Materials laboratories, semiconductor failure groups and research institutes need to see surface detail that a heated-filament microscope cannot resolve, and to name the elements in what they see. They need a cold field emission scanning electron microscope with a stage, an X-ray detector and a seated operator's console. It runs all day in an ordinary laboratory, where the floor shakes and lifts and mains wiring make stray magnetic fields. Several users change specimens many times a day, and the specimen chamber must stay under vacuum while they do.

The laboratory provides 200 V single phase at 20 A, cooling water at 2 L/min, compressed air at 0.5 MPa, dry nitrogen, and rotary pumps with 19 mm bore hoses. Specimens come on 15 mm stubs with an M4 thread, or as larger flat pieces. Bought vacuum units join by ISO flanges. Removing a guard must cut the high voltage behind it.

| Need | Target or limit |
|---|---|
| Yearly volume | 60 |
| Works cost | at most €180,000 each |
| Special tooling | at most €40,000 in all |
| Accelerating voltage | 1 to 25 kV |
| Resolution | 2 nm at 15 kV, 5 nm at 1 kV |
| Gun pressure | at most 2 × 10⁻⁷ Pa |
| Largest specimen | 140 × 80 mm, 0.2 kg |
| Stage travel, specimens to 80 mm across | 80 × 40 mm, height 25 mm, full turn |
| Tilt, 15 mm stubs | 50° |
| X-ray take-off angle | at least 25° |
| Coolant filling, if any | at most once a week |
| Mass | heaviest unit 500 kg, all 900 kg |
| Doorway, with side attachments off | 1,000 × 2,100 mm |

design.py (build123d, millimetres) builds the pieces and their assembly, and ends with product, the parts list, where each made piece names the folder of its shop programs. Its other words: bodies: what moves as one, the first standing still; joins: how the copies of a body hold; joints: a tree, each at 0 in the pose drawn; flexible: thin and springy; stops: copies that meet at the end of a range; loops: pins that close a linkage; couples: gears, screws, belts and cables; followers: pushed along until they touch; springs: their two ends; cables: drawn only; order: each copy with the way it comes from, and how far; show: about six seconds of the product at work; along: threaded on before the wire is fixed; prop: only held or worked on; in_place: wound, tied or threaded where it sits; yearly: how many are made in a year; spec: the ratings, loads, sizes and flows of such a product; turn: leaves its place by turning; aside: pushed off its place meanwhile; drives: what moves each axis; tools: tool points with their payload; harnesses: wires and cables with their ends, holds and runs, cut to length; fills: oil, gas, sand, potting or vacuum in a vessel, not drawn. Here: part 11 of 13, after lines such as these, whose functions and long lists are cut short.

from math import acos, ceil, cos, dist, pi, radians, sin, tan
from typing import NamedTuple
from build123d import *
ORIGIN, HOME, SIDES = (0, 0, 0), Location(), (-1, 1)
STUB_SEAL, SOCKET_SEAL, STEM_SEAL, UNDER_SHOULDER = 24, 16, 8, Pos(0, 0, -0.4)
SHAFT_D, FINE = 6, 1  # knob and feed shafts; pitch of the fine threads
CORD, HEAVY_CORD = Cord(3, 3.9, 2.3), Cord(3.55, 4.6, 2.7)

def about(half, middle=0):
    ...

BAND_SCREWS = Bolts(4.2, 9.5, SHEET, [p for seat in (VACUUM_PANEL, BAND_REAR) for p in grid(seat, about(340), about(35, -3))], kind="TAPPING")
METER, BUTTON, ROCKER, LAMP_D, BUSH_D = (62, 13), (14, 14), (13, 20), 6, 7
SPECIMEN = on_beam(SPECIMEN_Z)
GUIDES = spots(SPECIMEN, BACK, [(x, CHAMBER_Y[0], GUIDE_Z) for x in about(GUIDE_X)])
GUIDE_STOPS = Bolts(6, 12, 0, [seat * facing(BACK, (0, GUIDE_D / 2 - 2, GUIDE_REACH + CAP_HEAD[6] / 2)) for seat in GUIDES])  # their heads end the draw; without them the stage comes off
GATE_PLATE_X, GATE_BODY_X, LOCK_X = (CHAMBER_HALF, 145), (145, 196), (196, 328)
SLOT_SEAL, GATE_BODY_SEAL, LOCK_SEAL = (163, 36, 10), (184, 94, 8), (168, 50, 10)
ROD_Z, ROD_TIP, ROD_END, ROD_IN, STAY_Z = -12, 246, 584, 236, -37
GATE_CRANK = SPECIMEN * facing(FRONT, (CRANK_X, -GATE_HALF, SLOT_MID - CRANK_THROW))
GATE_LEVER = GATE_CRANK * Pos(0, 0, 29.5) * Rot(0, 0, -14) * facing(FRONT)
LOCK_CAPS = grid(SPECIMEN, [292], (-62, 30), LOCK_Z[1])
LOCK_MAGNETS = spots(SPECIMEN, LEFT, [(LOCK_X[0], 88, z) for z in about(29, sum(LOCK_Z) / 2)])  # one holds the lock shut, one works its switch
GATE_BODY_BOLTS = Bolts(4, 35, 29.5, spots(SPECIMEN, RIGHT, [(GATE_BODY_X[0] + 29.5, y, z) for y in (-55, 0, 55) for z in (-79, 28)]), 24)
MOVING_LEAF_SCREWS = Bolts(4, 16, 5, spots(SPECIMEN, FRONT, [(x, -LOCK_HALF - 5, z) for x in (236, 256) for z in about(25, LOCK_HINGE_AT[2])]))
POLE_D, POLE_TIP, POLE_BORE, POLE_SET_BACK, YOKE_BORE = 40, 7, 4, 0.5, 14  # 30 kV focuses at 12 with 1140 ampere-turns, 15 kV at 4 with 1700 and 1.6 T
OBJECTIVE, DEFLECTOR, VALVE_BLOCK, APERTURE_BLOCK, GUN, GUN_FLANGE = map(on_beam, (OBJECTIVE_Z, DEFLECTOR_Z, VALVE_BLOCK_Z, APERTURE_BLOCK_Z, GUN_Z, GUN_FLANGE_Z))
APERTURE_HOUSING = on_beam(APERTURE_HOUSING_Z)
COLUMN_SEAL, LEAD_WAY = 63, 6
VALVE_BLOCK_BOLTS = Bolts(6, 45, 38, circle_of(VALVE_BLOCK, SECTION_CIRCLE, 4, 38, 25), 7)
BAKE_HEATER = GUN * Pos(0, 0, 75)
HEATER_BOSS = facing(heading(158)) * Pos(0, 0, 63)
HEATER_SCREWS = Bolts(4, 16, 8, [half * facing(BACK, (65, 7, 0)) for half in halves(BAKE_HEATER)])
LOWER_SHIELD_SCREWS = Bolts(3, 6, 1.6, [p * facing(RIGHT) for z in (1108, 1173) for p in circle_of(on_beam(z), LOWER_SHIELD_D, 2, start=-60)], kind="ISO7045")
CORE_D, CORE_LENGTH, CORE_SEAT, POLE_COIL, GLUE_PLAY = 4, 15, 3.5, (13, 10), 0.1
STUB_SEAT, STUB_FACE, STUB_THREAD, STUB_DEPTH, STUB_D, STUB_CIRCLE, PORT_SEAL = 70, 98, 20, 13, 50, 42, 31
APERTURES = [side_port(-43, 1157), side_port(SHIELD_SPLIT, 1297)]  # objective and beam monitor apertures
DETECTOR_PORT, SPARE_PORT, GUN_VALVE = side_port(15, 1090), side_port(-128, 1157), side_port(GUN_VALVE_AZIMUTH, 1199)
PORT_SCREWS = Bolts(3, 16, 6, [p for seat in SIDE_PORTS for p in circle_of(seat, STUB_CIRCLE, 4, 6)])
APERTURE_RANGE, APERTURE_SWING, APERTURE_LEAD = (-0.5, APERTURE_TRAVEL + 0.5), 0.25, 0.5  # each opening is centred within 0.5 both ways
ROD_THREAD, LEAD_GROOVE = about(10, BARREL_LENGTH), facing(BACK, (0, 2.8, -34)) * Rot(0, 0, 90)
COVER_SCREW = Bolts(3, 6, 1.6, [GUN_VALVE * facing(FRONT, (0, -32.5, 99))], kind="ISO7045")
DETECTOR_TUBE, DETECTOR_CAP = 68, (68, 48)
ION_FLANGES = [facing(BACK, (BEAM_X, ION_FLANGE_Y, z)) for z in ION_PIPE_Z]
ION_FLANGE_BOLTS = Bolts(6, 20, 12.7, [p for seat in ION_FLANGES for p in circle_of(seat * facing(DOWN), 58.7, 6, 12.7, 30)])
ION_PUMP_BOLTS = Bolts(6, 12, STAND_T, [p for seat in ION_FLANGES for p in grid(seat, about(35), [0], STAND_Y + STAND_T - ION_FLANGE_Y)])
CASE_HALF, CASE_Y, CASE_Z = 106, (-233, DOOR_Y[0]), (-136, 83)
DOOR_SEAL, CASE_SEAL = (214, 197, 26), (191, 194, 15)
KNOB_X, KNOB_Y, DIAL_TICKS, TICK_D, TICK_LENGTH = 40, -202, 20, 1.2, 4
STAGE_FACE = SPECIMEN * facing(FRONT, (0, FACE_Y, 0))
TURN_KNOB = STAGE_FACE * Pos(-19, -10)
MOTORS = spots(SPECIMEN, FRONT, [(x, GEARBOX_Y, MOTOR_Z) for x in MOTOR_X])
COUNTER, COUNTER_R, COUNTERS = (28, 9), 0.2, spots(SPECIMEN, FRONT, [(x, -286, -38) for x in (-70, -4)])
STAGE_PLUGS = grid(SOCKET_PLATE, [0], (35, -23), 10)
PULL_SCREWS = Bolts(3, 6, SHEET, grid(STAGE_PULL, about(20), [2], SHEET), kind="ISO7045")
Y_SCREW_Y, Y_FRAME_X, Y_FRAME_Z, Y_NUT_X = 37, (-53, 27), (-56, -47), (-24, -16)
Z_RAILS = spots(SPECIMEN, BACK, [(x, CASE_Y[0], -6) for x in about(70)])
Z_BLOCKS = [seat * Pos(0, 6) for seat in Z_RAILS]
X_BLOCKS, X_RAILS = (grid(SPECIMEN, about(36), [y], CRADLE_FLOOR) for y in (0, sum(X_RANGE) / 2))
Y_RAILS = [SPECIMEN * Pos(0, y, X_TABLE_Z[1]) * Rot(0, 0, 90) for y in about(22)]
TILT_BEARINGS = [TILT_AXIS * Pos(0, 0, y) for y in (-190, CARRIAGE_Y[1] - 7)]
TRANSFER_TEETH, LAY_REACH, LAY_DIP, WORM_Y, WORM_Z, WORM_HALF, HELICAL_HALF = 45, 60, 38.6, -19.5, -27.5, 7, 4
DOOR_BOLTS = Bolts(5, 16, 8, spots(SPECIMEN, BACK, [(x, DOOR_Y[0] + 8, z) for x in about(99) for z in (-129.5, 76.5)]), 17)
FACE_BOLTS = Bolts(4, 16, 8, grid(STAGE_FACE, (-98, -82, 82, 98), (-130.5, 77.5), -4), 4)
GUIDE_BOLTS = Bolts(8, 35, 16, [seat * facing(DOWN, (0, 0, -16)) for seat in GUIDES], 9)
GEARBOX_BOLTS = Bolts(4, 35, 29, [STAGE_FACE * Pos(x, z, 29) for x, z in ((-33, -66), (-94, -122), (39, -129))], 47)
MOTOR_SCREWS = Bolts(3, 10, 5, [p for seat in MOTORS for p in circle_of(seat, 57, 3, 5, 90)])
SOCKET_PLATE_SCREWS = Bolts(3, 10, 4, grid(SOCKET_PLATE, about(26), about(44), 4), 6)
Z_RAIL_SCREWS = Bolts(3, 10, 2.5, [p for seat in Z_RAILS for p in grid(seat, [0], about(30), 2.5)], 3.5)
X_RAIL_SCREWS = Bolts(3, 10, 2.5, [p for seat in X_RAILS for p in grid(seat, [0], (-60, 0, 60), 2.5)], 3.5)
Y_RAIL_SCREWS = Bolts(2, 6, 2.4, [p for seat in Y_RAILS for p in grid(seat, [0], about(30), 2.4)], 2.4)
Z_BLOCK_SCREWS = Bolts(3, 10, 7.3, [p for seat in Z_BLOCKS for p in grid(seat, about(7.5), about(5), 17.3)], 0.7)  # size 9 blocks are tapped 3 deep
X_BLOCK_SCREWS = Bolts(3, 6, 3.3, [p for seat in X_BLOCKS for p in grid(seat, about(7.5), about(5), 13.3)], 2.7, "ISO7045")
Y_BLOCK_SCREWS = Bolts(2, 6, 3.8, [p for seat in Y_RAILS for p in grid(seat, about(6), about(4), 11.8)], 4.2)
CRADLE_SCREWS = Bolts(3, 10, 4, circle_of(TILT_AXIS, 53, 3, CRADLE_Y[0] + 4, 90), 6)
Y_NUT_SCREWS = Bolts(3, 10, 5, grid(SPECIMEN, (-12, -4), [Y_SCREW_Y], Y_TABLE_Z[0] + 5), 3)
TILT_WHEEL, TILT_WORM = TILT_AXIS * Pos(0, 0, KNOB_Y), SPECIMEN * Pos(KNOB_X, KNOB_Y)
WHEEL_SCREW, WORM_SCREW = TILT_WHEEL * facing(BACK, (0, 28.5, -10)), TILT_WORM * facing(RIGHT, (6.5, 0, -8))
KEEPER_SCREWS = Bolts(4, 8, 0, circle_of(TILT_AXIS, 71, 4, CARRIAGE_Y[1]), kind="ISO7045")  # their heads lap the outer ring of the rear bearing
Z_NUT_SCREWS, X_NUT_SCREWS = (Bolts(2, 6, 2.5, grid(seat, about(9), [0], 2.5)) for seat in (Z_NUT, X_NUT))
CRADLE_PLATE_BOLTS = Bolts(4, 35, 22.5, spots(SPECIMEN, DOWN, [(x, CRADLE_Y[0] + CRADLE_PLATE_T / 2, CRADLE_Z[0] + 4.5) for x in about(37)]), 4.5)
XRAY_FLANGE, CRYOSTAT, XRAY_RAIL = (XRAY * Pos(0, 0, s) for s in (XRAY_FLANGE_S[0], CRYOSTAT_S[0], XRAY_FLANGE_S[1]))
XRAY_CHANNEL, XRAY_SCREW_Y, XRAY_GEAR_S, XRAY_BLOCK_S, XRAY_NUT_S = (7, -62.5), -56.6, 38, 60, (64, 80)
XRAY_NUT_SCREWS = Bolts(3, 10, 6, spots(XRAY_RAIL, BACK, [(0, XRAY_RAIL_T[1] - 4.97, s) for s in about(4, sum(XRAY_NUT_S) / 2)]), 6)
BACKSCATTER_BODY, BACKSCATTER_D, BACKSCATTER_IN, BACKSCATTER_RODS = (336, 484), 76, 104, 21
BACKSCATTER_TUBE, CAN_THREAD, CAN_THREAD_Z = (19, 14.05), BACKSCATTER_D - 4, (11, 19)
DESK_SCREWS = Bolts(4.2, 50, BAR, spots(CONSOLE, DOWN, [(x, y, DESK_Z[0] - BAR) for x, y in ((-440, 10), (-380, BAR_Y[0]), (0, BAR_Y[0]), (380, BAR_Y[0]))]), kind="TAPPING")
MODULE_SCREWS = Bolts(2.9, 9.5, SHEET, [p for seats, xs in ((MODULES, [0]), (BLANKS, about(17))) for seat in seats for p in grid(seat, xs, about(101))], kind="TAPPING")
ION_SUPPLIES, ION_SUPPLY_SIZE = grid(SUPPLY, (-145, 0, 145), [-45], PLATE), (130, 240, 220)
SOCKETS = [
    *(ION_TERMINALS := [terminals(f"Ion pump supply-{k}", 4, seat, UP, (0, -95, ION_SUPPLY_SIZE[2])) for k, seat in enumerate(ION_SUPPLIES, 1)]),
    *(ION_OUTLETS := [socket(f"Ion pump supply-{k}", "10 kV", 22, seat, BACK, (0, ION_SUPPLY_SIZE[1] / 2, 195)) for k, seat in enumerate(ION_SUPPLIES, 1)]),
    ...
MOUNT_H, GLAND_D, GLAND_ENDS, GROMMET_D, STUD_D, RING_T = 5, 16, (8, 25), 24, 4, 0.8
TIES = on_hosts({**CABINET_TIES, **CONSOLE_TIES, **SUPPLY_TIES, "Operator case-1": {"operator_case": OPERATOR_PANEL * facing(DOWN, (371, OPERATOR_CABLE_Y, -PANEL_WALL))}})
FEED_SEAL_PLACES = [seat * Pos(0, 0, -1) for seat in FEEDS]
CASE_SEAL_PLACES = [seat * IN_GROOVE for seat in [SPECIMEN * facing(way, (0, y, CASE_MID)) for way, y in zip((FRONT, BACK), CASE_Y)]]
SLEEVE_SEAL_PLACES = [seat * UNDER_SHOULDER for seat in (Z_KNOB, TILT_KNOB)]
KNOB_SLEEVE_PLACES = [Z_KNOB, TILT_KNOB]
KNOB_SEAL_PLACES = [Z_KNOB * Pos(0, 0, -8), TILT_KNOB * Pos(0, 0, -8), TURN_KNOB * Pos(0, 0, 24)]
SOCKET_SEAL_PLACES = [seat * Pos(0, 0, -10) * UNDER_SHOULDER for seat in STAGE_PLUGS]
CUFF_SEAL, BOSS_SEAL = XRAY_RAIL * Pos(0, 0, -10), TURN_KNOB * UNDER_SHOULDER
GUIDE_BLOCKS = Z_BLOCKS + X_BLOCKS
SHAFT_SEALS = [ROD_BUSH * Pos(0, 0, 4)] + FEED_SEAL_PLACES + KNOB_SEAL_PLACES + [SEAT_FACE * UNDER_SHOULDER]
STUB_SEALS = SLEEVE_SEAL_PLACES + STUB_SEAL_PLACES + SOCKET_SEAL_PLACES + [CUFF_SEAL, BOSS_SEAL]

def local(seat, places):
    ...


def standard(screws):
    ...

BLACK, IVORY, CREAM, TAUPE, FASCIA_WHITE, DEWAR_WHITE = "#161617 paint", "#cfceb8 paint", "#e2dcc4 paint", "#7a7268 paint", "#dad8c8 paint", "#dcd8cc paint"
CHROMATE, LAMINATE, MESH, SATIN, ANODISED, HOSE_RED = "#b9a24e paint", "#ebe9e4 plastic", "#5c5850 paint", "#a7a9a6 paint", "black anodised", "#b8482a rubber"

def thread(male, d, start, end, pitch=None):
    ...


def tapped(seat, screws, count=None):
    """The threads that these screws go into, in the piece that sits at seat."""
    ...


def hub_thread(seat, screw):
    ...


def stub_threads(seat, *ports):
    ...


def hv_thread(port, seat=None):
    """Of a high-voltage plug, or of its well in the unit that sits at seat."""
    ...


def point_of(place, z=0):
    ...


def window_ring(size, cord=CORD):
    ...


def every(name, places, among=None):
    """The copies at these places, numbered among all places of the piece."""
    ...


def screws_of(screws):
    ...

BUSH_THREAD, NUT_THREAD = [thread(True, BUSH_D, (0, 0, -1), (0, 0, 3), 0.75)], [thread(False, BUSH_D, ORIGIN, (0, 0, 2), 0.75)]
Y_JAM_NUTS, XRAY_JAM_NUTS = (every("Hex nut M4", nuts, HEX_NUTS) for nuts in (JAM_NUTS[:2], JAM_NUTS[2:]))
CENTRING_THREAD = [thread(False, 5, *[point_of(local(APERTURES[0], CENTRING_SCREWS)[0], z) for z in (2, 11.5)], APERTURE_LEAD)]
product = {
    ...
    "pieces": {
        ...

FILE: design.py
        "Objective yoke": {"folder": "objective_yoke", "material": "mild steel S235", "finish": "nickel"},
        "Pole spacer": {"folder": "pole_spacer", "material": "phosphor bronze", "finish": "bronze"},
        "Objective pole": {"folder": "objective_pole", "material": "mild steel S235", "finish": "nickel"},
        "Objective coil": {"folder": "objective_coil", "material": "copper winding", "finish": "copper"},
        "Deflector housing": {"folder": "deflector_housing", "material": "mild steel S235", "finish": "nickel", "threads": stub_threads(DEFLECTOR, DETECTOR_PORT)},
        "Scan former": {"folder": "scan_former", "material": "PEEK", "finish": "#b9a582 plastic"},
        "Deflection coil": {"folder": "deflection_coil", "material": "copper winding", "finish": "copper"},
        "Ferrite core": {"bought": f"ferrite rod core {CORE_D} x {CORE_LENGTH}, MnZn", "material": "ferrite MnZn", "grams": 0.9, "finish": "blackened steel"},
        "Alignment former": {"folder": "alignment_former", "material": "PEEK", "finish": "#b9a582 plastic"},
        "Lower shield": {"folder": "lower_shield", "material": "nickel alloy mu-metal", "finish": CREAM},
        "Pan screw M3x6": {"bought": standard(LOWER_SHIELD_SCREWS), "finish": "blackened steel"},
        "Column seal": {"bought": f"ORING {COLUMN_SEAL - CORD.d}x{CORD.d}", "material": "rubber FKM", "finish": "black rubber"},
        "Valve block": {"folder": "valve_block", "material": "stainless steel 304L", "finish": "stainless steel", "threads": stub_threads(VALVE_BLOCK, GUN_VALVE)},
        "Gun valve seat": {"folder": "gun_valve_seat", "material": "stainless steel 304L", "finish": "stainless steel"},
        "Ion pump pipe": {"folder": "ion_pump_pipe", "material": "stainless steel 304L", "finish": "stainless steel"},
        "Ion pump flange": {"folder": "ion_pump_flange", "material": "stainless steel 304L", "finish": "stainless steel"},
        "Cap screw M6x45": {"bought": standard(VALVE_BLOCK_BOLTS)},
        "Condenser yoke": {"folder": "condenser_yoke", "material": "mild steel S235", "finish": "nickel"},
        "Condenser coil": {"folder": "condenser_coil", "material": "copper winding", "finish": "copper"},
        "Condenser cap": {"folder": "condenser_cap", "material": "mild steel S235", "finish": "nickel"},
        "Liner tube": {"folder": "liner_tube", "material": "stainless steel 316L", "finish": "stainless steel"},
        "Aperture block": {"folder": "aperture_block", "material": "stainless steel 304L", "finish": "stainless steel", "threads": stub_threads(APERTURE_BLOCK, APERTURES[1])},
        "Branched pump pipe": {"folder": "branched_pump_pipe", "material": "stainless steel 304L", "finish": "stainless steel"},
        "Gun chamber": {"folder": "gun_chamber", "material": "stainless steel 304L", "finish": "stainless steel", "threads": [thread(False, 60, (0, 0, 10.2), (0, 0, 15), FINE)]},
        "Acceleration anode": {"folder": "acceleration_anode", "material": "stainless steel 316L", "finish": "chrome", "threads": [thread(True, 60, ORIGIN, (0, 0, 7), FINE)]},
        "Bake heater": {"bought": "half of a clamp-on band heater 112 x 30, 100 V 125 W, with thermal fuse 184 C", "material": "stainless steel 304", "grams": 110, "finish": "stainless steel", "threads": tapped(BAKE_HEATER, HEATER_SCREWS)[1:] + [thread(False, 4, point_of(HEATER_BOSS), point_of(HEATER_BOSS, -5.5))]},
        "Cap screw M4x16": {"bought": standard(FACE_BOLTS), "finish": "blackened steel"},
        "Gun gasket": {"bought": "CF100 copper gasket, as bitten by the knife edges", "material": "copper OFHC", "grams": 38, "finish": "copper"},
        "Gun flange": {"folder": "gun_flange", "material": "stainless steel 304L", "finish": "stainless steel"},
        "Gun insulator": {"folder": "gun_insulator", "material": "ceramic Al2O3", "finish": "white plastic"},
        "Emitter post": {"folder": "emitter_post", "material": "nickel alloy Kovar", "finish": "nickel"},
        "Insulator sleeve": {"folder": "insulator_sleeve", "material": "nickel alloy Kovar", "finish": "nickel"},
        "Anode heater": {"bought": "sheathed ring heater for ultra-high vacuum, 28 x 18 x 9, 12 V 20 W", "material": "stainless steel 316L", "grams": 16, "finish": "stainless steel"},
        "Emitter": {"bought": "cold field emitter, tungsten (310) on a hairpin", "finish": "steel"},
        "Extraction anode": {"folder": "extraction_anode", "material": "titanium grade 2", "finish": "chrome"},
        "Small set screw": {"bought": "ISO4026 M3x4"},
        "Shield lid": {"folder": "shield_lid", "material": "aluminium 6061-T6", "finish": CREAM},
        "Upper shield": {"folder": "upper_shield", "material": "nickel alloy mu-metal", "finish": CREAM},
        "Cable head": {"bought": "screened high-voltage cable plug 30 kV, 4 poles, with silicone cone", "material": "stainless steel 304", "grams": 690, "finish": "stainless steel"},
        "Slot seal": {"bought": window_ring(SLOT_SEAL, HEAVY_CORD), "material": "rubber FKM", "finish": "black rubber"},
        "Gate plate": {"folder": "gate_plate", "material": "stainless steel 304", "finish": CREAM},
        "Gate body seal": {"bought": window_ring(GATE_BODY_SEAL), "material": "rubber FKM", "finish": "black rubber"},
        "Gate body": {"folder": "gate_body", "material": "stainless steel 304", "finish": CREAM},
        "Airlock pipe": {"folder": "airlock_pipe", "material": "stainless steel 304", "finish": "stainless steel"},
        "Stem seal": {"bought": "ORING 8x1.5", "material": "rubber FKM", "finish": "black rubber"},
        "Gate crank": {"folder": "gate_crank", "material": "stainless steel 17-4PH", "finish": "stainless steel"},
        "Gate": {"folder": "gate", "material": "aluminium 6061-T6", "finish": "nickel"},
        "Gate wedge": {"folder": "gate_wedge", "material": "bronze CuSn12", "finish": "bronze"},
        "Crank bearing": {"folder": "crank_bearing", "material": "bronze CuSn12", "finish": "bronze"},
        "Catch magnet": {"bought": "samarium-cobalt disc magnet 6 x 3", "material": "magnet SmCo", "grams": 0.7, "finish": "nickel"},
        "Reed switch": {"bought": "reed switch in an M6 barrel, 24 V 0.1 A, with leads", "material": "stainless steel 304", "grams": 5, "finish": "stainless steel", "threads": [thread(True, 6, (0, 0, -6), ORIGIN)]},
        "Gate knob": {"folder": "gate_knob", "material": "aluminium 6061-T6", "finish": ANODISED, "threads": [thread(False, 6, *[(GATE_CRANK.inverse() * GATE_LEVER * Pos(0, 0, z)).position for z in (4, 18)])]},
        "Gate lever": {"folder": "gate_lever", "material": "aluminium 7075-T6", "finish": ANODISED, "threads": [thread(True, 6, (0, 0, 3.5), (0, 0, 20))]},
        "Cap screw M4x35": {"bought": standard(GATE_BODY_BOLTS)},
        "Airlock seal": {"bought": window_ring(LOCK_SEAL, HEAVY_CORD), "material": "rubber FKM", "finish": "black rubber"},
        "Fixed hinge leaf": {"folder": "fixed_hinge_leaf", "material": "stainless steel 304", "finish": SATIN},
        "Airlock box": {"folder": "airlock_box", "material": "aluminium 6061-T6", "finish": CREAM, "threads": [thread(False, 5, (LOCK_X[1] - 12, 0, STAY_Z), (LOCK_X[1], 0, STAY_Z))] + [thread(False, 10, point_of(place), point_of(place, -8), FINE) for place in local(SPECIMEN, LOCK_CAPS)]},
        "Airlock window": {"folder": "airlock_window", "material": "borosilicate glass 3.3", "finish": "clear"},
        "Rod bush": {"folder": "rod_bush", "material": "phosphor bronze", "finish": "nickel"},
        "Shaft seal": {"bought": "ORING 6x1.5", "material": "rubber FKM", "finish": "black rubber"},
        "Exchange rod": {"folder": "exchange_rod", "material": "stainless steel 304", "finish": "stainless steel", "threads": [thread(True, 4, ORIGIN, (0, 0, 3.7)), thread(True, 6, (0, 0, ROD_END - ROD_TIP - 11), (0, 0, ROD_END - ROD_TIP))]},
        "Rod ball": {"bought": "ball knob 24 mm M6", "material": "bakelite", "grams": 10, "finish": "black plastic", "threads": [thread(False, 6, (0, 0, -11), ORIGIN)]},
        "Rod stay": {"folder": "rod_stay", "material": "stainless steel 304", "finish": "stainless steel", "threads": [thread(True, 5, (0, 0, -12), ORIGIN)]},
        "Port cap": {"folder": "port_cap", "material": "stainless steel 303", "finish": "chrome", "threads": [thread(True, 10, (0, 0, -8), (0, 0, -2), FINE)]},
        "Moving hinge leaf": {"folder": "moving_hinge_leaf", "material": "stainless steel 304", "finish": SATIN},
        "Hinge pin": {"bought": "ISO2338 6x60"},
        "Roughing valve": {"bought": "air-operated in-line vacuum valve 19 mm with Pirani head", "material": "aluminium 6061-T6", "grams": 520, "finish": "aluminium"},
        "Hose clip": {"bought": "worm-drive hose clip 25 to 40", "material": "stainless steel 304", "grams": 7, "finish": "stainless steel"},
        "Roughing hose": {"bought": "rubber vacuum hose 19 x 34, 0.8 m", "material": "rubber NR", "grams": 600, "finish": HOSE_RED},
        "Airlock hose": {"bought": "rubber vacuum hose 19 x 34, 1 m", "material": "rubber NR", "grams": 700, "finish": HOSE_RED},
        "Foreline hose": {"bought": "rubber vacuum hose 19 x 34, 0.4 m", "material": "rubber NR", "grams": 300, "finish": HOSE_RED},
        "Stage face": {"folder": "stage_face", "material": "aluminium 6061-T6", "finish": CREAM, "threads": [thread(False, STUB_THREAD, *[(STAGE_FACE.inverse() * TURN_KNOB * Pos(0, 0, z)).position for z in (-10, 0)], 1)]},
        "X feed shaft": {"folder": "x_feed_shaft", "material": "stainless steel 303", "finish": "stainless steel"},
        "Y feed shaft": {"folder": "y_feed_shaft", "material": "stainless steel 303", "finish": "stainless steel"},
        "Shaft collar": {"folder": "shaft_collar", "material": "phosphor bronze", "finish": "bronze"},
        "Z rail": {"bought": "miniature profile rail size 9 with block, non-magnetic, for vacuum", "material": "stainless steel 304", "grams": 28, "finish": "steel"},
        "Guide block": {"bought": "miniature profile rail size 9 with block, non-magnetic, for vacuum", "material": "stainless steel 304", "grams": 18, "finish": "steel", "threads": tapped(Z_BLOCKS[0], Z_BLOCK_SCREWS, 4)},
        "Z carriage": {"folder": "z_carriage", "material": "aluminium 6061-T6", "finish": "aluminium"},
        "Lead nut": {"bought": "lead screw 6 x 1 with preloaded bronze nut", "material": "phosphor bronze", "grams": 10, "finish": "bronze"},
        "Tilt bearing outer": {"bought": "thin-section ball bearing 6810, 50 x 65 x 7, dry lubricated", "material": "stainless steel 440C", "grams": 30, "finish": "steel"},
        "Tilt bearing inner": {"bought": "thin-section ball bearing 6810, 50 x 65 x 7, dry lubricated", "material": "stainless steel 440C", "grams": 22, "finish": "steel"},
        "Tilt spindle": {"folder": "tilt_spindle", "material": "stainless steel 304", "finish": "stainless steel"},
        "Tilt wheel": {"bought": "worm reducer set module 1, 64:1", "material": "phosphor bronze", "grams": 120, "finish": "bronze", "threads": hub_thread(TILT_WHEEL, WHEEL_SCREW)},
        "Tilt cradle": {"folder": "tilt_cradle", "material": "aluminium 6061-T6", "finish": "aluminium"},
        "Cradle plate": {"folder": "cradle_plate", "material": "aluminium 6061-T6", "finish": "aluminium"},
        "Bearing spacer": {"folder": "bearing_spacer", "material": "aluminium 6061-T6", "finish": "aluminium"},
        "X rail": {"bought": "miniature profile rail size 9 with block, non-magnetic, for vacuum", "material": "stainless steel 304", "grams": 52, "finish": "steel"},
        "X table": {"folder": "x_table", "material": "aluminium 6061-T6", "finish": "aluminium"},
        "X screw": {"bought": "lead screw 6 x 1 with preloaded bronze nut", "material": "stainless steel 304", "grams": 48, "finish": "stainless steel"},
        "Y drive shaft": {"folder": "y_drive_shaft", "material": "stainless steel 303", "finish": "stainless steel"},
        "Y rail": {"bought": "miniature profile rail size 7 x 70 with block, non-magnetic, for vacuum", "material": "stainless steel 304", "grams": 18, "finish": "steel"},
        "Y block": {"bought": "miniature profile rail size 7 x 70 with block, non-magnetic, for vacuum", "material": "stainless steel 304", "grams": 10, "finish": "steel", "threads": tapped(Y_RAILS[0], Y_BLOCK_SCREWS, 4)},
        "Cap screw M2x6": {"bought": standard(Y_RAIL_SCREWS)},
        "Y table": {"folder": "y_table", "material": "aluminium 6061-T6", "finish": "aluminium"},
        "Y nut": {"bought": "lead screw 5 x 1, 88 long, with preloaded bronze nut", "material": "phosphor bronze", "grams": 14, "finish": "bronze", "threads": tapped(SPECIMEN, Y_NUT_SCREWS)},
        "Cap screw M3x10": {"bought": standard(Y_NUT_SCREWS)},
        "Turntable bearing outer": {"bought": "BEARING 688"},
        "Turntable bearing inner": {"bought": "BEARING 688"},
        "Rotation worm": {"bought": "worm reducer set module 0.5, 60:1", "material": "stainless steel 304", "grams": 5, "finish": "stainless steel"},
        "Spring washer": {"bought": "curved spring washer 6.2 x 9.5 x 0.3, free height 1, 16 N at 0.7", "material": "beryllium copper", "grams": 0.1, "finish": "copper", "flexible": True},
        "Rotation worm shaft": {"folder": "rotation_worm_shaft", "material": "stainless steel 303", "finish": "stainless steel"},
        "Transfer gear": {"folder": "transfer_gear", "material": "phosphor bronze", "finish": "bronze"},
        "Lay shaft": {"folder": "lay_shaft", "material": "stainless steel 303", "finish": "stainless steel"},
        "Helical driver": {"bought": "open right-angle gearbox set: crossed helical gears module 0.5, 14:14", "material": "phosphor bronze", "grams": 3, "finish": "bronze"},
        "Helical follower": {"bought": "open right-angle gearbox set: crossed helical gears module 0.5, 14:14", "material": "stainless steel 304", "grams": 4, "finish": "stainless steel"},
        "Turntable": {"folder": "turntable", "material": "phosphor bronze", "finish": "bronze"},
        "Specimen holder": {"folder": "specimen_holder", "material": "aluminium 6061-T6", "finish": "aluminium"},
        "Holder plunger": {"bought": "ball plunger M4 x 5", "material": "stainless steel 304", "grams": 0.4, "finish": "steel", "threads": [thread(True, 4, (0, 0, -5), ORIGIN)]},
        "Cross pin": {"bought": "stainless spring pin 2 x 8, ISO 8752", "material": "stainless spring steel 301", "grams": 0.1, "finish": "stainless steel"},
        "Specimen stub": {"folder": "specimen_stub", "material": "aluminium 6061-T6", "finish": "aluminium"},
        "Rotation wheel": {"bought": "worm reducer set module 0.5, 60:1", "material": "phosphor bronze", "grams": 32, "finish": "bronze"},
        "Tilt worm": {"bought": "worm reducer set module 1, 64:1", "material": "stainless steel 304", "grams": 32, "finish": "stainless steel", "threads": hub_thread(TILT_WORM, WORM_SCREW)},
        "Stage case": {"folder": "stage_case", "material": "aluminium 6061-T6", "finish": CREAM, "threads": [thread(False, 20, (x, KNOB_Y, CASE_Z[1] - 14), (x, KNOB_Y, CASE_Z[1]), 1) for x in about(KNOB_X)]},
        "Case seal": {"bought": window_ring(CASE_SEAL), "material": "rubber FKM", "finish": "black rubber"},
        "Stage door": {"folder": "stage_door", "material": "mild steel S235", "finish": CREAM},
        "Door seal": {"bought": window_ring(DOOR_SEAL, HEAVY_CORD), "material": "rubber FKM", "finish": "black rubber"},
        "Z screw": {"bought": "lead screw 6 x 1 with preloaded bronze nut", "material": "stainless steel 304", "grams": 40, "finish": "stainless steel"},
        "Tilt shaft": {"folder": "tilt_shaft", "material": "stainless steel 303", "finish": "stainless steel"},
        "Stub seal": {"bought": f"ORING {STUB_SEAL}x1.5", "material": "rubber FKM", "finish": "black rubber"},
        "Knob sleeve": {"folder": "knob_sleeve", "material": "phosphor bronze", "finish": SATIN, "threads": [thread(True, STUB_THREAD, (0, 0, -14), (0, 0, -2), FINE)]},
        "Z thimble": {"folder": "z_thimble", "material": "aluminium 6061-T6", "finish": SATIN},
        "Tilt thimble": {"folder": "tilt_thimble", "material": "aluminium 6061-T6", "finish": SATIN},
        "Rotation boss": {"folder": "rotation_boss", "material": "phosphor bronze", "finish": "nickel", "threads": [thread(True, STUB_THREAD, (0, 0, -10), (0, 0, -2), FINE)]},
        "Rotation shaft": {"folder": "rotation_shaft", "material": "stainless steel 303", "finish": "stainless steel"},
        "Rotation knob": {"folder": "rotation_knob", "material": "aluminium 6061-T6", "finish": SATIN},
        "Knob set screw": {"bought": "ISO4026 M4x10"},
        "Spur gear": {"folder": "spur_gear", "material": "brass C360", "finish": "brass"},
        "Shaft coupling": {"folder": "shaft_coupling", "material": "stainless steel 303", "finish": "stainless steel"},
        "Gearbox": {"folder": "gearbox", "material": "aluminium 6061-T6", "finish": CREAM},
        "Stage motor": {"bought": "geared stepper motor 50 mm, 10:1, 0.4 N m, 24 V 12 W, with encoder", "material": "mild steel S235", "grams": 440, "finish": BLACK},
        "Stage motor shaft": {"bought": "geared stepper motor 50 mm, 10:1, 0.4 N m, 24 V 12 W, with encoder", "material": "stainless steel 304", "grams": 40, "finish": "stainless steel"},
        "Position counter": {"bought": "miniature four-digit position display 5 V", "material": "ABS", "grams": 6, "finish": "black plastic"},
        "Stage pull": {"folder": "stage_pull", "material": "stainless steel 304", "finish": SATIN},
        "Rating plate": {"folder": "rating_plate", "material": "aluminium 5052-H32", "finish": "#9d9a80 paint"},
        "Socket plate": {"folder": "socket_plate", "material": "aluminium 6061-T6", "finish": CREAM},
        "Stage socket": {"bought": "hermetic circular connector M12, 6 poles, socket and plug", "material": "brass C360", "grams": 20, "finish": "chrome", "threads": [thread(True, 12, (0, 0, -9), ORIGIN, 1)]},
        "Stage plug": {"bought": "hermetic circular connector M12, 6 poles, socket and plug", "material": "PA6", "grams": 12, "finish": "black plastic"},
        "Earth post": {"bought": "hermetic binding post M6, for the specimen current", "material": "brass C360", "grams": 25, "finish": CREAM, "threads": [thread(True, 6, (0, 0, -8), ORIGIN)]},
        "Guide rod": {"folder": "guide_rod", "material": "stainless steel 304", "finish": "stainless steel"},
        "Port stub": {"folder": "port_stub", "material": "stainless steel 304", "finish": "stainless steel", "threads": [thread(True, STUB_THREAD, (0, 0, STUB_SEAT - STUB_FACE - 10), (0, 0, STUB_SEAT - STUB_FACE - 2), FINE)]},
        "Coil socket": {"bought": "push-pull panel socket M20 x 1, 12 poles, 2 A", "material": "brass C360", "grams": 30, "finish": "nickel", "threads": [thread(True, STUB_THREAD, (0, 0, -10), ORIGIN, FINE)]},
        "Port seal": {"bought": f"ORING {PORT_SEAL - CORD.d}x{CORD.d}", "material": "rubber FKM", "finish": "black rubber"},
        "Port blank": {"folder": "port_blank", "material": "stainless steel 304", "finish": CREAM},
        "Aperture barrel": {"folder": "aperture_barrel", "material": "stainless steel 303", "finish": "stainless steel", "threads": CENTRING_THREAD},
        "Aperture rod": {"folder": "aperture_rod", "material": "stainless steel 304", "finish": "stainless steel", "threads": [thread(True, 6, *[(0, 0, z) for z in ROD_THREAD], APERTURE_LEAD)]},
        "Aperture strip": {"bought": "molybdenum aperture strip with openings of 100, 70, 50 and 30 um", "material": "molybdenum", "grams": 0.4, "finish": "steel"},
        "Aperture knob": {"folder": "aperture_knob", "material": "stainless steel 303", "finish": "stainless steel", "threads": [thread(False, 6, ORIGIN, (0, 0, 10), APERTURE_LEAD)]},
        "Gun valve cylinder": {"bought": "bellows-sealed double-acting air actuator 25 bore x 15 stroke", "material": "stainless steel 304", "grams": 420, "finish": "stainless steel", "threads": tapped(GUN_VALVE, COVER_SCREW)},
        "Gun valve rod": {"bought": "bellows-sealed double-acting air actuator 25 bore x 15 stroke", "material": "stainless steel 304", "grams": 70, "finish": "stainless steel", "threads": [thread(True, 5, (0, 0, -28), (0, 0, -20))]},
        "Gun valve slide": {"folder": "gun_valve_slide", "material": "phosphor bronze", "finish": "bronze"},
        "Detector elbow": {"folder": "detector_elbow", "material": "aluminium 6061-T6", "finish": "aluminium"},
        "Inner light guide": {"folder": "inner_light_guide", "material": "quartz glass", "finish": "clear"},
        "Upper light guide": {"folder": "upper_light_guide", "material": "quartz glass", "finish": "clear"},
        "Scintillator": {"bought": "aluminised scintillator 10 mm in its 10 kV ring", "material": "aluminium 6061-T6", "grams": 2, "finish": "aluminium"},
        "Gun valve cover": {"folder": "gun_valve_cover", "material": "aluminium 5052-H32", "finish": "#8b8c86 paint"},
        "Trim knob": {"bought": "fine adjusting screw M6 with sprung ball tip", "material": "stainless steel 304", "grams": 35, "finish": "stainless steel", "threads": [thread(True, 6, (0, 0, -9), ORIGIN)]},
        "Monitor amplifier": {"bought": "picoampere preamplifier 15 V 1 W on an 8 mm plug-in feedthrough", "material": "aluminium 6061-T6", "grams": 220, "finish": "#a9aba8 paint"},
        "Detector tube": {"folder": "detector_tube", "material": "aluminium 6061-T6", "finish": "aluminium", "threads": [thread(False, 30, (0, 0, DETECTOR_TUBE - 9), (0, 0, DETECTOR_TUBE), FINE)]},
        "Lower light guide": {"folder": "lower_light_guide", "material": "quartz glass", "finish": "clear"},
        "Detector head": {"bought": "photomultiplier 19 mm with socket, 1 kV and 10 kV converters and preamplifier", "material": "aluminium 6061-T6", "grams": 235, "finish": BLACK, "threads": [thread(True, 30, (0, 0, -8), ORIGIN, 1)]},
        "Bypass pipe": {"folder": "bypass_pipe", "material": "stainless steel 304L", "finish": "stainless steel"},
        "Bypass plug": {"folder": "bypass_plug", "material": "stainless steel 304L", "finish": "stainless steel"},
        "Bake valve": {"bought": "all-metal angle valve 16 mm with weld stubs", "material": "stainless steel 304", "grams": 420, "finish": "chrome"},
        "Bake valve knob": {"bought": "all-metal angle valve 16 mm with weld stubs", "material": "bakelite", "grams": 45, "finish": "black plastic"},
        "Ion pump gasket": {"bought": "CF40 copper gasket, as bitten by the knife edges", "material": "copper OFHC", "grams": 9, "finish": "copper"},
        "Ion pump": {"bought": "ion pump 20 L/s 5 kV with magnets, CF40", "material": "stainless steel 304", "grams": 10500, "finish": "stainless steel", "threads": tapped(ION_FLANGES[0], ION_FLANGE_BOLTS, 6) + tapped(ION_FLANGES[0], ION_PUMP_BOLTS, 2) + hv_thread(ION_INLETS[0], ION_FLANGES[0])},
        "Stand foot": {"folder": "stand_foot", "material": "mild steel S235", "finish": BLACK},
        "Pump stand": {"folder": "pump_stand", "material": "mild steel S235", "finish": BLACK},
        "Left housing shell": {"folder": "left_housing_shell", "material": "steel DC01", "finish": TAUPE},
        "Housing lid": {"folder": "housing_lid", "material": "steel DC01", "finish": TAUPE},
        "Side mesh": {"bought": "woven steel mesh 1 mm, 168 x 570", "material": "mild steel S235", "grams": 150, "finish": MESH},
        "Cheek mesh": {"bought": "woven steel mesh 1 mm, 76 x 560", "material": "mild steel S235", "grams": 70, "finish": MESH},
        "Right housing shell": {"folder": "right_housing_shell", "material": "steel DC01", "finish": TAUPE},
        "Cable guide": {"bought": "split rubber cable bush 90 x 44 for 22 mm cable", "material": "rubber EPDM", "grams": 70, "finish": "black rubber"},
        "X ray flange": {"folder": "x_ray_flange", "material": "stainless steel 304", "finish": "#6b6358 paint"},
        "X ray rail": {"folder": "x_ray_rail", "material": "aluminium 6061-T6", "finish": ANODISED},
        "X ray scale": {"folder": "x_ray_scale", "material": "aluminium 5052-H32", "finish": "aluminium"},
        "X ray handwheel": {"folder": "x_ray_handwheel", "material": "stainless steel 303", "finish": "stainless steel"},
        "Cryostat": {"folder": "cryostat", "material": "stainless steel 304", "finish": "stainless steel"},
        "Probe tube": {"folder": "probe_tube", "material": "stainless steel 304", "finish": "stainless steel"},
        "X ray bellows": {"folder": "x_ray_bellows", "material": "stainless steel 316L", "finish": "#4d463c paint"},
        "Bellows cuff": {"folder": "bellows_cuff", "material": "stainless steel 316L", "finish": "stainless steel"},
        "Dewar neck": {"folder": "dewar_neck", "material": "stainless steel 304", "finish": SATIN},
        "Dewar bottom": {"folder": "dewar_bottom", "material": "stainless steel 304", "finish": DEWAR_WHITE},
        "Flask body": {"folder": "flask_body", "material": "stainless steel 304", "finish": "stainless steel"},
        "Flask end": {"folder": "flask_end", "material": "stainless steel 304", "finish": "stainless steel"},
        "Cold stem": {"folder": "cold_stem", "material": "copper OFHC", "finish": "copper"},
        "Fill neck": {"folder": "fill_neck", "material": "G10 laminate", "finish": "#b9b98a plastic"},
        "Neck collar": {"folder": "neck_collar", "material": "stainless steel 304", "finish": "stainless steel"},
        "Superinsulation": {"bought": "superinsulation blanket, 30 layers of aluminised film on a charcoal cloth liner", "material": "fabric", "grams": 150, "finish": "aluminium"},
        "Seal off valve": {"bought": "vacuum seal-off and relief valve, 12.7 weld stub, opens at 0.1 bar", "material": "stainless steel 304", "grams": 45, "finish": "stainless steel"},
        "Dewar top": {"folder": "dewar_top", "material": "stainless steel 304", "finish": DEWAR_WHITE},
        "Dewar shell": {"folder": "dewar_shell", "material": "stainless steel 304", "finish": DEWAR_WHITE},
        "Cold finger": {"folder": "cold_finger", "material": "copper OFHC", "finish": "copper"},
        "X ray crystal": {"bought": "lithium-drifted silicon crystal 10 mm2 with FET in its holder", "material": "aluminium 6061-T6", "grams": 6, "finish": "aluminium"},
        "X ray window": {"bought": "beryllium window 8 mm in its mount", "material": "stainless steel 304", "grams": 6, "finish": "steel"},
        "X ray preamplifier": {"bought": "charge preamplifier 24 V 2 W on an M12 feedthrough", "material": "aluminium 6061-T6", "grams": 70, "finish": "nickel", "threads": [thread(True, 12, (0, 0, -8), ORIGIN, 1)]},
        "X ray shoe": {"folder": "x_ray_shoe", "material": "phosphor bronze", "finish": BLACK},
        "X ray nut": {"bought": "lead screw 5 x 1, 86 long, with collar and bronze nut", "material": "phosphor bronze", "grams": 34, "finish": "bronze", "threads": tapped(XRAY_RAIL, XRAY_NUT_SCREWS)},
        "Dewar cap": {"folder": "dewar_cap", "material": "HDPE", "finish": "#dcdad6 plastic"},
        "Level sensor": {"bought": "liquid nitrogen level probe 4 x 350, 5 V", "material": "stainless steel 304", "grams": 15, "finish": "black plastic"},
        "X ray rail end": {"folder": "x_ray_rail_end", "material": "aluminium 6061-T6", "finish": ANODISED},
        "Backscatter flange": {"folder": "backscatter_flange", "material": "stainless steel 303", "finish": "stainless steel", "threads": [thread(False, 6, (0, y, 10), (0, y, 20)) for y in about(BACKSCATTER_RODS)]},
        "Backscatter seal": {"bought": "ORING 19x1.5", "material": "rubber FKM", "finish": "black rubber"},
        "Backscatter head": {"folder": "backscatter_head", "material": "aluminium 6061-T6", "finish": ANODISED, "threads": [thread(True, CAN_THREAD, (0, 0, CAN_THREAD_Z[0] + 2), (0, 0, CAN_THREAD_Z[1]), FINE)]},
        "Backscatter tube": {"folder": "backscatter_tube", "material": "stainless steel 304", "finish": "chrome"},
        "Backscatter scintillator": {"bought": "scintillator blade with light guide 14 mm and photomultiplier module, 15 V 1 W", "material": "acrylic", "grams": 150, "finish": "clear"},
        "Backscatter guide": {"folder": "backscatter_guide", "material": "stainless steel 303", "finish": "chrome", "threads": [thread(True, 6, (0, 0, 10), (0, 0, 20))]},
        "Backscatter can": {"folder": "backscatter_can", "material": "aluminium 6061-T6", "finish": ANODISED, "threads": [thread(False, CAN_THREAD, *[(0, 0, z) for z in CAN_THREAD_Z], FINE)]},
        "Backscatter plug": {"bought": "circular connector M12, 8 poles, with boot", "material": "PA6", "grams": 18, "finish": "black plastic", "threads": [thread(True, 12, (0, 0, -4), ORIGIN, 1)]},
        "Thumb screw": {"bought": "knurled thumb screw M4 x 20", "material": "stainless steel 304", "grams": 10, "finish": "stainless steel", "threads": [thread(True, 4, ORIGIN, (0, 0, 20))]},
        "Left side panel": {"folder": "left_side_panel", "material": "steel DC01", "finish": IVORY},
        "Right side panel": {"folder": "right_side_panel", "material": "steel DC01", "finish": IVORY},
        "Band side": {"folder": "band_side", "material": "steel DC01", "finish": BLACK},
        "Front panel": {"folder": "front_panel", "material": "steel DC01", "finish": IVORY},
        "Rear panel": {"folder": "rear_panel", "material": "steel DC01", "finish": IVORY},
        "Vacuum panel": {"folder": "vacuum_panel", "material": "steel DC01", "finish": BLACK},
        "Vacuum board": {"folder": "vacuum_board", "material": "FR4", "finish": "green plastic"},
        "Vacuum meter": {"bought": "snap-in edgewise panel meter 100 uA", "material": "PC", "grams": 45, "finish": "#8d908c plastic"},
        "Vacuum rocker": {"bought": "snap-in rocker switch 13 x 20, 250 V 6 A", "material": "PA6", "grams": 5, "finish": "#3a3c3c plastic"},
        "Green button": {"bought": "snap-in lit push button 14 x 14 green, 5 to 24 V", "material": "PC", "grams": 6, "finish": "#2f9a35 plastic"},
        "Air button": {"bought": "snap-in lit push button 14 x 14 red, 5 to 24 V", "material": "PC", "grams": 6, "finish": "#9a1c20 plastic"},
        "Green lamp": {"bought": "snap-in indicator 6 mm green 24 V", "material": "PC", "grams": 1, "finish": "#45c04a plastic"},
        "Red lamp": {"bought": "snap-in indicator 6 mm red 24 V", "material": "PC", "grams": 1, "finish": "#d8303c plastic"},
        "Gauge selector": {"bought": "rotary code switch 17 mm, 4 positions, M7 bush, 5 V", "material": "zinc", "grams": 12, "finish": "steel", "threads": BUSH_THREAD},
        "Panel nut": {"bought": "panel nut M7 x 0.75", "material": "brass C360", "grams": 1, "finish": "steel", "threads": NUT_THREAD},
        "Selector knob": {"bought": "push-on knob 15 mm", "material": "ABS", "grams": 3, "finish": "#9a9c98 plastic"},
        "Band rear": {"folder": "band_rear", "material": "steel DC01", "finish": BLACK},
        "Tapping screw 4.2x9.5": {"bought": standard(BAND_SCREWS)},
        "Table top": {"folder": "table_top", "material": "plywood", "finish": LAMINATE},
        "Console post": {"folder": "console_post", "material": "mild steel S235", "finish": BLACK},
        "Long rail": {"folder": "long_rail", "material": "mild steel S235", "finish": BLACK},
        "Desk arm": {"folder": "desk_arm", "material": "mild steel S235", "finish": BLACK},
        "End rail": {"folder": "end_rail", "material": "mild steel S235", "finish": BLACK},
        "Foot nut": {"bought": "ISO4032 M10"},
        "Castor": {"bought": "swivel castor 40 mm, M10 stem, 80 kg", "material": "steel DC01", "grams": 200, "finish": "blackened steel", "threads": [thread(True, 10, ORIGIN, (0, 0, 14))]},
        "Levelling foot": {"bought": "levelling foot 44 mm, M10 x 75", "material": "mild steel S235", "grams": 130, "finish": "blackened steel", "threads": [thread(True, 10, ORIGIN, (0, 0, 14))]},
        "Console floor": {"folder": "console_floor", "material": "steel DC01", "finish": CHROMATE},
        "Console deck": {"folder": "console_deck", "material": "steel DC01", "finish": BLACK},
        "Board plate": {"folder": "board_plate", "material": "steel DC01", "finish": CHROMATE},
        "Processor board": {"folder": "processor_board", "material": "FR4", "finish": "green plastic"},
        "Image board": {"folder": "image_board", "material": "FR4", "finish": "green plastic"},
        "Scan board": {"folder": "scan_board", "material": "FR4", "finish": "green plastic"},
        "Lens board": {"folder": "lens_board", "material": "FR4", "finish": "green plastic"},
        "Console transformer": {"bought": "isolating transformer 4 kVA, 100 to 240 V in, 100 V out", "material": "mild steel S235", "grams": 42000, "finish": "blackened steel"},
        "Logic supply": {"bought": "linear power supply 5 V 6 A and 15 V 2 A, 100 V in", "material": "steel DC01", "grams": 11000, "finish": CHROMATE},
        "Lens supply": {"bought": "linear power supply 24 V, outputs of 10 A and 5 A, 100 V in", "material": "steel DC01", "grams": 13000, "finish": CHROMATE},
        "Lens sink": {"folder": "lens_sink", "material": "aluminium 6061-T6", "finish": "aluminium"},
        "Pedestal back": {"folder": "pedestal_back", "material": "steel DC01", "finish": IVORY},
        "Pedestal front": {"folder": "pedestal_front", "material": "steel DC01", "finish": IVORY},
        "Pedestal side": {"folder": "pedestal_side", "material": "steel DC01", "finish": IVORY},
        "Recording tube": {"bought": "recording tube 120 x 90 with yoke, 24 V 20 W", "material": "glass", "grams": 3500, "finish": "#30322f paint"},
        "Camera blank": {"folder": "camera_blank", "material": "aluminium 5052-H32", "finish": "aluminium"},
        "Camera frame": {"folder": "camera_frame", "material": "steel DC01", "finish": IVORY},
        "Desk": {"folder": "desk", "material": "plywood", "finish": LAMINATE},
        "Tapping screw 4.2x50": {"bought": standard(DESK_SCREWS)},
        "Knee panel": {"folder": "knee_panel", "material": "steel DC01", "finish": IVORY},
        "Knee strip": {"folder": "knee_strip", "material": "steel DC01", "finish": IVORY},
        "Display stand": {"folder": "display_stand", "material": "steel DC01", "finish": CHROMATE},
        "Viewing tube": {"bought": "monochrome display chassis 12 inch, 24 V 30 W", "material": "glass", "grams": 7000, "finish": "#1b2022 paint"},
        "Console side": {"folder": "console_side", "material": "steel DC01", "finish": IVORY},
        "Fascia": {"folder": "fascia", "material": "cast polyurethane", "finish": FASCIA_WHITE},
        "Screen filter": {"folder": "screen_filter", "material": "acrylic", "finish": "#0d0f10 plastic"},
        "Screen knob": {"bought": "push-on knob 24 mm", "material": "ABS", "grams": 5, "finish": "black plastic"},
        "Rotation module": {"folder": "rotation_module", "material": "aluminium 5052-H32", "finish": IVORY},
        "Signal module": {"folder": "signal_module", "material": "aluminium 5052-H32", "finish": IVORY},
        "Focus module": {"folder": "focus_module", "material": "aluminium 5052-H32", "finish": IVORY},
        "Blank module": {"folder": "blank_module", "material": "aluminium 5052-H32", "finish": IVORY},
        "Tapping screw 2.9x9.5": {"bought": standard(MODULE_SCREWS)},
        "Potentiometer": {"bought": "potentiometer 17 mm, 10 k, long M7 bush", "material": "zinc", "grams": 12, "finish": "steel", "threads": [thread(True, BUSH_D, (0, 0, -3), (0, 0, 3), 0.75)]},
        "Panel knob": {"bought": "push-on knob 17 mm", "material": "ABS", "grams": 3, "finish": "#3a3b3e plastic"},
        "Console lid": {"folder": "console_lid", "material": "steel DC01", "finish": IVORY},
        "Console rear": {"folder": "console_rear", "material": "steel DC01", "finish": IVORY},
        "Fan": {"bought": "fan 120 x 38, 24 V 5 W", "material": "PA6", "grams": 260, "finish": "black plastic"},
        "Operator case": {"folder": "operator_case", "material": "cast polyurethane", "finish": FASCIA_WHITE},
        "Keyboard bed": {"bought": "snap-in keyboard block, 5 V", "material": "ABS", "grams": 380, "finish": "#77736a plastic"},
        "Keyboard keys": {"bought": "snap-in keyboard block, 5 V", "material": "ABS", "grams": 70, "finish": "#cbbb9c plastic"},
        "Keypad bed": {"bought": "snap-in keypad block, 5 V", "material": "ABS", "grams": 115, "finish": "#a19783 plastic"},
        "Status display": {"bought": "snap-in LED display strip 520 x 32, 5 V 4 W", "material": "PC", "grams": 180, "finish": "black plastic"},
        "Function key": {"bought": "snap-in key switch 12 x 9, 5 V", "material": "ABS", "grams": 2, "finish": "#b5b09c plastic"},
        "Panel encoder": {"bought": "rotary encoder 17 mm, M7 bush, 5 V", "material": "zinc", "grams": 12, "finish": "steel", "threads": BUSH_THREAD},
        "Magnification knob": {"bought": "push-on knob 36 mm", "material": "ABS", "grams": 14, "finish": "#85878a plastic"},
        "Operator base": {"folder": "operator_base", "material": "steel DC01", "finish": CHROMATE},

        "Operator board": {"folder": "operator_board", "material": "FR4", "finish": "green plastic"},
        "Supply chassis": {"folder": "supply_chassis", "material": "steel DC01", "finish": CHROMATE},
        "Supply corner": {"folder": "supply_corner", "material": "steel DC01", "finish": CHROMATE},
        "Rubber foot": {"bought": "rubber foot 34 x 22 with M6 stud", "material": "rubber NR", "grams": 28, "finish": "black rubber", "threads": [thread(True, 6, ORIGIN, (0, 0, 8))]},
        "Ion pump supply": {"bought": "ion pump high-voltage module 5 kV 40 mA, 100 V 200 W, with enable loop and current set-point contact", "material": "steel DC01", "grams": 11000, "finish": CHROMATE, "threads": hv_thread(ION_OUTLETS[0], ION_SUPPLIES[0])},
        "Bake transformer": {"bought": "isolating transformer 1.5 kVA, 100 to 240 V in, 100 V out, with thermal cut-out", "material": "mild steel S235", "grams": 19000, "finish": "blackened steel"},
        "Supply front": {"folder": "supply_front", "material": "steel DC01", "finish": IVORY},
        "Breaker": {"bought": "snap-in circuit breaker, 2 poles, 250 V 10 A", "material": "PA6", "grams": 70, "finish": "black plastic"},
        "Main breaker": {"bought": "snap-in circuit breaker, 2 poles, 250 V 20 A", "material": "PA6", "grams": 110, "finish": "black plastic"},
        "Timer": {"bought": "snap-in bake timer 24 h, 100 V 5 A, with a 24 V pilot output", "material": "PC", "grams": 180, "finish": "black plastic"},
        "Fuse holder": {"bought": "snap-in fuse holder with fuse 5 x 20, 250 V 3 A", "material": "PA6", "grams": 10, "finish": "black plastic"},
        "Toggle switch": {"bought": "toggle switch with M7 bush, 250 V 3 A", "material": "zinc", "grams": 10, "finish": "chrome", "threads": BUSH_THREAD},
        "Supply rear": {"folder": "supply_rear", "material": "steel DC01", "finish": IVORY},
        "Supply hood": {"folder": "supply_hood", "material": "steel DC01", "finish": IVORY},
        "Analyser tower": {"bought": "X-ray analyser computer, 100 to 240 V 400 W", "material": "steel DC01", "grams": 30000, "finish": "#dccfa2 paint"},
        "Analyser window": {"bought": "X-ray analyser computer, 100 to 240 V 400 W", "material": "PC", "grams": 80, "finish": "black plastic"},
        "Computer tower": {"bought": "tower computer, 100 to 240 V 280 W", "material": "steel DC01", "grams": 10000, "finish": BLACK},
        "Monitor": {"bought": "flat monitor 24 inch, 100 to 240 V 40 W", "material": "ABS", "grams": 5200, "finish": "black plastic"},
        "Monitor screen": {"bought": "flat monitor 24 inch, 100 to 240 V 40 W", "material": "glass", "grams": 800, "finish": "#b9baf0 plastic"},
        "Motor controller": {"bought": "two-axis stepper controller, 100 to 240 V 60 W", "material": "aluminium 6061-T6", "grams": 3500, "finish": "#8f917f paint"},
        "Detector amplifier": {"bought": "backscatter detector amplifier, 100 to 240 V 15 W", "material": "aluminium 6061-T6", "grams": 2000, "finish": "#b4b5ae paint"},
        "Manual cover": {"bought": "ring binder with the manual", "material": "paper", "grams": 1500, "finish": "#2c6db5 plastic", "prop": True},
        "Stage keypad": {"bought": "joystick keypad for the stepper controller, 5 V", "material": "ABS", "grams": 410, "finish": "#d3cbb2 plastic"},
        "Joystick handle": {"bought": "push-on joystick handle 45 mm", "material": "ABS", "grams": 7, "finish": "black plastic"},
        "Stage joystick": {"bought": "joystick terminal with display, 12 V", "material": "ABS", "grams": 780, "finish": "#e4e0d0 plastic"},
        "Scan interface": {"bought": "beam control interface, 12 V 5 W", "material": "aluminium 6061-T6", "grams": 1100, "finish": "#b4b5ae paint"},
        "Computer keyboard": {"bought": "USB keyboard", "material": "ABS", "grams": 800, "finish": "#232426 plastic"},
        "Mouse": {"bought": "USB mouse", "material": "ABS", "grams": 90, "finish": "black plastic"},
        "Spare tubing": {"bought": "coil of air tube 4 mm", "material": "PA6", "grams": 15, "finish": "#e0762f plastic", "prop": True},
        "Hose rest": {"folder": "hose_rest", "material": "mild steel S235", "finish": BLACK},
        "Housing switch": {"bought": "plunger interlock switch, 2 poles, 24 V 1 A", "material": "PA6", "grams": 8, "finish": "black plastic"},
        "Pass transistor": {"bought": "power MOSFET in a fully insulated TO-3PF case, 100 V 30 A", "material": "epoxy", "grams": 6, "finish": "black plastic"},
        "Hose fitting": {"bought": "push-in fitting M10 x 1 with sealing ring, for 10 mm tube", "material": "brass C360", "grams": 20, "finish": "steel", "threads": [thread(True, 10, ORIGIN, (0, 0, -7), FINE)]},
        "Tie mount": {"bought": "self-adhesive cable tie mount 19 x 19", "material": "PA6", "grams": 1, "finish": "white plastic"},
        "Cable gland": {"bought": "GLAND M16"},
        "Gland nut": {"bought": "gland lock nut M16 x 1.5", "material": "PA6", "grams": 2, "finish": "black plastic", "threads": [thread(False, GLAND_D, ORIGIN, (0, 0, 5), 1.5)]},
        "Grommet": {"bought": "rubber grommet for a 24 mm hole", "material": "rubber EPDM", "grams": 3, "finish": "black rubber"},
        "Earth stud": {"bought": "STUD M4x12"},
        "Hex nut M4": {"bought": "ISO4032 M4"},
        "Foreline ring": {"bought": "KF25 centring ring with FKM O-ring", "material": "stainless steel 304", "grams": 10, "finish": "stainless steel"},
        "Pole seal": {"bought": f"ORING {POLE_D}x1.5", "material": "rubber FKM", "finish": "black rubber"},
        "Socket seal": {"bought": f"ORING {SOCKET_SEAL}x1.5", "material": "rubber FKM", "finish": "black rubber"},
        "Aperture housing": {"folder": "aperture_housing", "material": "mild steel S235", "finish": "nickel", "threads": stub_threads(APERTURE_HOUSING, APERTURES[0], SPARE_PORT)},
        "Coil liner": {"folder": "coil_liner", "material": "stainless steel 316L", "finish": "stainless steel"},
        "Bake thermostat": {"bought": "bimetal thermostat on an M4 stud, opens at 150 C, 250 V 10 A", "material": "stainless steel 304", "grams": 6, "finish": "stainless steel", "threads": [thread(True, 4, (0, 0, -4), ORIGIN)]},
        "Rear upper shield": {"folder": "rear_upper_shield", "material": "nickel alloy mu-metal", "finish": CREAM},
        "Gun plug": {"bought": "screened high-voltage plug 30 kV, 4 poles, M36 x 1", "material": "epoxy", "grams": 260, "finish": "nickel", "threads": hv_thread(GUN_OUTLET)},
        "Ion pump plug": {"bought": "screened high-voltage plug 10 kV, M16 x 1", "material": "epoxy", "grams": 35, "finish": "nickel", "threads": hv_thread(ION_OUTLETS[0])},
        "Lock vent valve": {"bought": "solenoid vent valve M6 with filter, 24 V 2 W", "material": "stainless steel 304", "grams": 45, "finish": "stainless steel", "threads": [thread(True, 6, (0, 0, -6), ORIGIN)]},
        "Cap screw M3x16": {"bought": standard(PORT_SCREWS)},
        "Port ring": {"folder": "port_ring", "material": "stainless steel 304", "finish": "stainless steel"},
        "Monitor barrel": {"folder": "monitor_barrel", "material": "stainless steel 303", "finish": "stainless steel", "threads": CENTRING_THREAD},
        "Strip insulator": {"bought": "alumina plate 5 x 9 x 0.5", "material": "ceramic Al2O3", "grams": 0.1, "finish": "white plastic"},
        "Aperture spring": {"folder": "aperture_spring", "material": "stainless steel 304", "finish": "stainless steel"},
        "Centring screw": {"folder": "centring_screw", "material": "stainless steel 303", "finish": "stainless steel", "threads": [thread(True, 5, (0, 0, 1.5), (0, 0, 13), APERTURE_LEAD)]},
        "Y screw": {"bought": "lead screw 5 x 1, 88 long, with preloaded bronze nut", "material": "stainless steel 304", "grams": 12, "finish": "stainless steel", "threads": [thread(True, 4, *[(0, 0, Y_FRAME_X[1] + z) for z in (0, 8)])]},
        "X ray screw": {"bought": "lead screw 5 x 1, 86 long, with collar and bronze nut", "material": "stainless steel 304", "grams": 12, "finish": "stainless steel", "threads": [thread(True, 4, *[(0, 0, XRAY_GEAR_S - HELICAL_HALF - z) for z in (0, 8)])]},
        "X ray thrust block": {"folder": "x_ray_thrust_block", "material": "phosphor bronze", "finish": "bronze"},
        "Finger support": {"folder": "finger_support", "material": "PEEK", "finish": "#b9a582 plastic"},
        "Bypass tee": {"folder": "bypass_tee", "material": "stainless steel 304L", "finish": "stainless steel"},
        "Bypass flange": {"folder": "bypass_flange", "material": "stainless steel 304L", "finish": "stainless steel"},
        "Bypass gasket": {"bought": "CF16 copper gasket, as bitten by the knife edges", "material": "copper OFHC", "grams": 2, "finish": "copper"},
        "Air reservoir": {"bought": "air reservoir 1 L, 1 MPa, with a non-return valve in its inlet", "material": "aluminium 6061-T6", "grams": 550, "finish": "aluminium"},
        "Gland tab": {"folder": "gland_tab", "material": "steel DC01", "finish": BLACK},
    },
    "bodies": {
        "frame": [],  # the load plate floats on its isolators with all that it carries
        "main valve disc": ["Main cylinder rod-1", "Main valve disc-1", "Duct seal-2"],
        "gate crank": ["Gate crank-1", "Gate knob-1", "Gate lever-1"],
        "gate wedge": ["Gate wedge-1", "Aperture spring-3"],
        "gate": ["Gate-1", "Catch magnet-4"],
        "airlock": ["Airlock box-1", "Airlock window-1", "Rod bush-1", "Shaft seal-1", "Rod stay-1", *every("Port cap", LOCK_CAPS), "Socket seal-3", "Socket seal-4",
            "Moving hinge leaf-1", *screws_of(MOVING_LEAF_SCREWS), *every("Catch magnet", LOCK_MAGNETS), "Holder plunger-2"],
        "exchange rod": ["Exchange rod-1", "Rod ball-1", "Shaft collar-5"],
        "stage": ["Stage face-1", *every("Shaft seal", FEED_SEAL_PLACES, SHAFT_SEALS), *every("Z rail", Z_RAILS), *screws_of(Z_RAIL_SCREWS),
            *screws_of(GUIDE_STOPS), "Stage case-1", *every("Case seal", CASE_SEAL_PLACES), "Stage door-1", *screws_of(DOOR_BOLTS), "Door seal-1",
            *screws_of(FACE_BOLTS), *every("Stub seal", SLEEVE_SEAL_PLACES, STUB_SEALS), *every("Stub seal", [BOSS_SEAL], STUB_SEALS), *every("Knob sleeve", KNOB_SLEEVE_PLACES),
            *every("Shaft seal", KNOB_SEAL_PLACES, SHAFT_SEALS), "Rotation boss-1", "Gearbox-1", *every("Stage motor", MOTORS),
            *screws_of(MOTOR_SCREWS), *every("Position counter", COUNTERS), "Stage pull-1", *screws_of(PULL_SCREWS),
            *screws_of(GEARBOX_BOLTS), "Rating plate-1", "Socket plate-1", *screws_of(SOCKET_PLATE_SCREWS), *every("Stage socket", STAGE_PLUGS),
            *every("Stage plug", STAGE_PLUGS), "Socket seal-1", "Socket seal-2", "Stem seal-10", "Earth post-1", *every("Guide rod", GUIDES), *screws_of(GUIDE_BOLTS),
                  *every("Stub seal", SOCKET_SEAL_PLACES, STUB_SEALS), "Reed switch-3", f"Tie mount-{list(TIES).index('stage_case') + 1}"],
        "x motor": ["X feed shaft-1", "Shaft collar-1", "Small set screw-6", "Small set screw-7", "Shaft coupling-1", "Stage motor shaft-1"],
        "y feed": ["Y feed shaft-1", "Shaft collar-2", "Spur gear-2", "Small set screw-5"],
        "z carriage": [*every("Guide block", Z_BLOCKS, GUIDE_BLOCKS), "Z carriage-1", "Lead nut-1", *every("Tilt bearing outer", TILT_BEARINGS), *screws_of(Z_BLOCK_SCREWS),
                       "Bearing spacer-1", *screws_of(KEEPER_SCREWS), *screws_of(Z_NUT_SCREWS), "Catch magnet-5"],
        "cradle": [*every("Tilt bearing inner", TILT_BEARINGS), "Tilt spindle-1", "Tilt wheel-1", "Tilt cradle-1", *every("X rail", X_RAILS),
            *screws_of(X_RAIL_SCREWS), *screws_of(CRADLE_SCREWS), "Small set screw-8", "Cradle plate-1", *screws_of(CRADLE_PLATE_BOLTS)],
        "x table": [*every("Guide block", X_BLOCKS, GUIDE_BLOCKS), "X table-1", "Lead nut-2", *screws_of(X_BLOCK_SCREWS), *every("Y rail", Y_RAILS), *screws_of(Y_RAIL_SCREWS),
                    *screws_of(X_NUT_SCREWS)],
        "x screw": ["X screw-1", "Shaft collar-3", "Spring washer-1"],
        "y shaft": ["Y drive shaft-1", "Shaft collar-4", "Shaft collar-9"],
        "y driver": ["Helical driver-2"],
        "y screw": ["Y screw-1", "Helical follower-2", *Y_JAM_NUTS],
        "y table": [*every("Y block", Y_RAILS), "Y table-1", "Y nut-1", *screws_of(Y_NUT_SCREWS), "Turntable bearing outer-1", *screws_of(Y_BLOCK_SCREWS)],
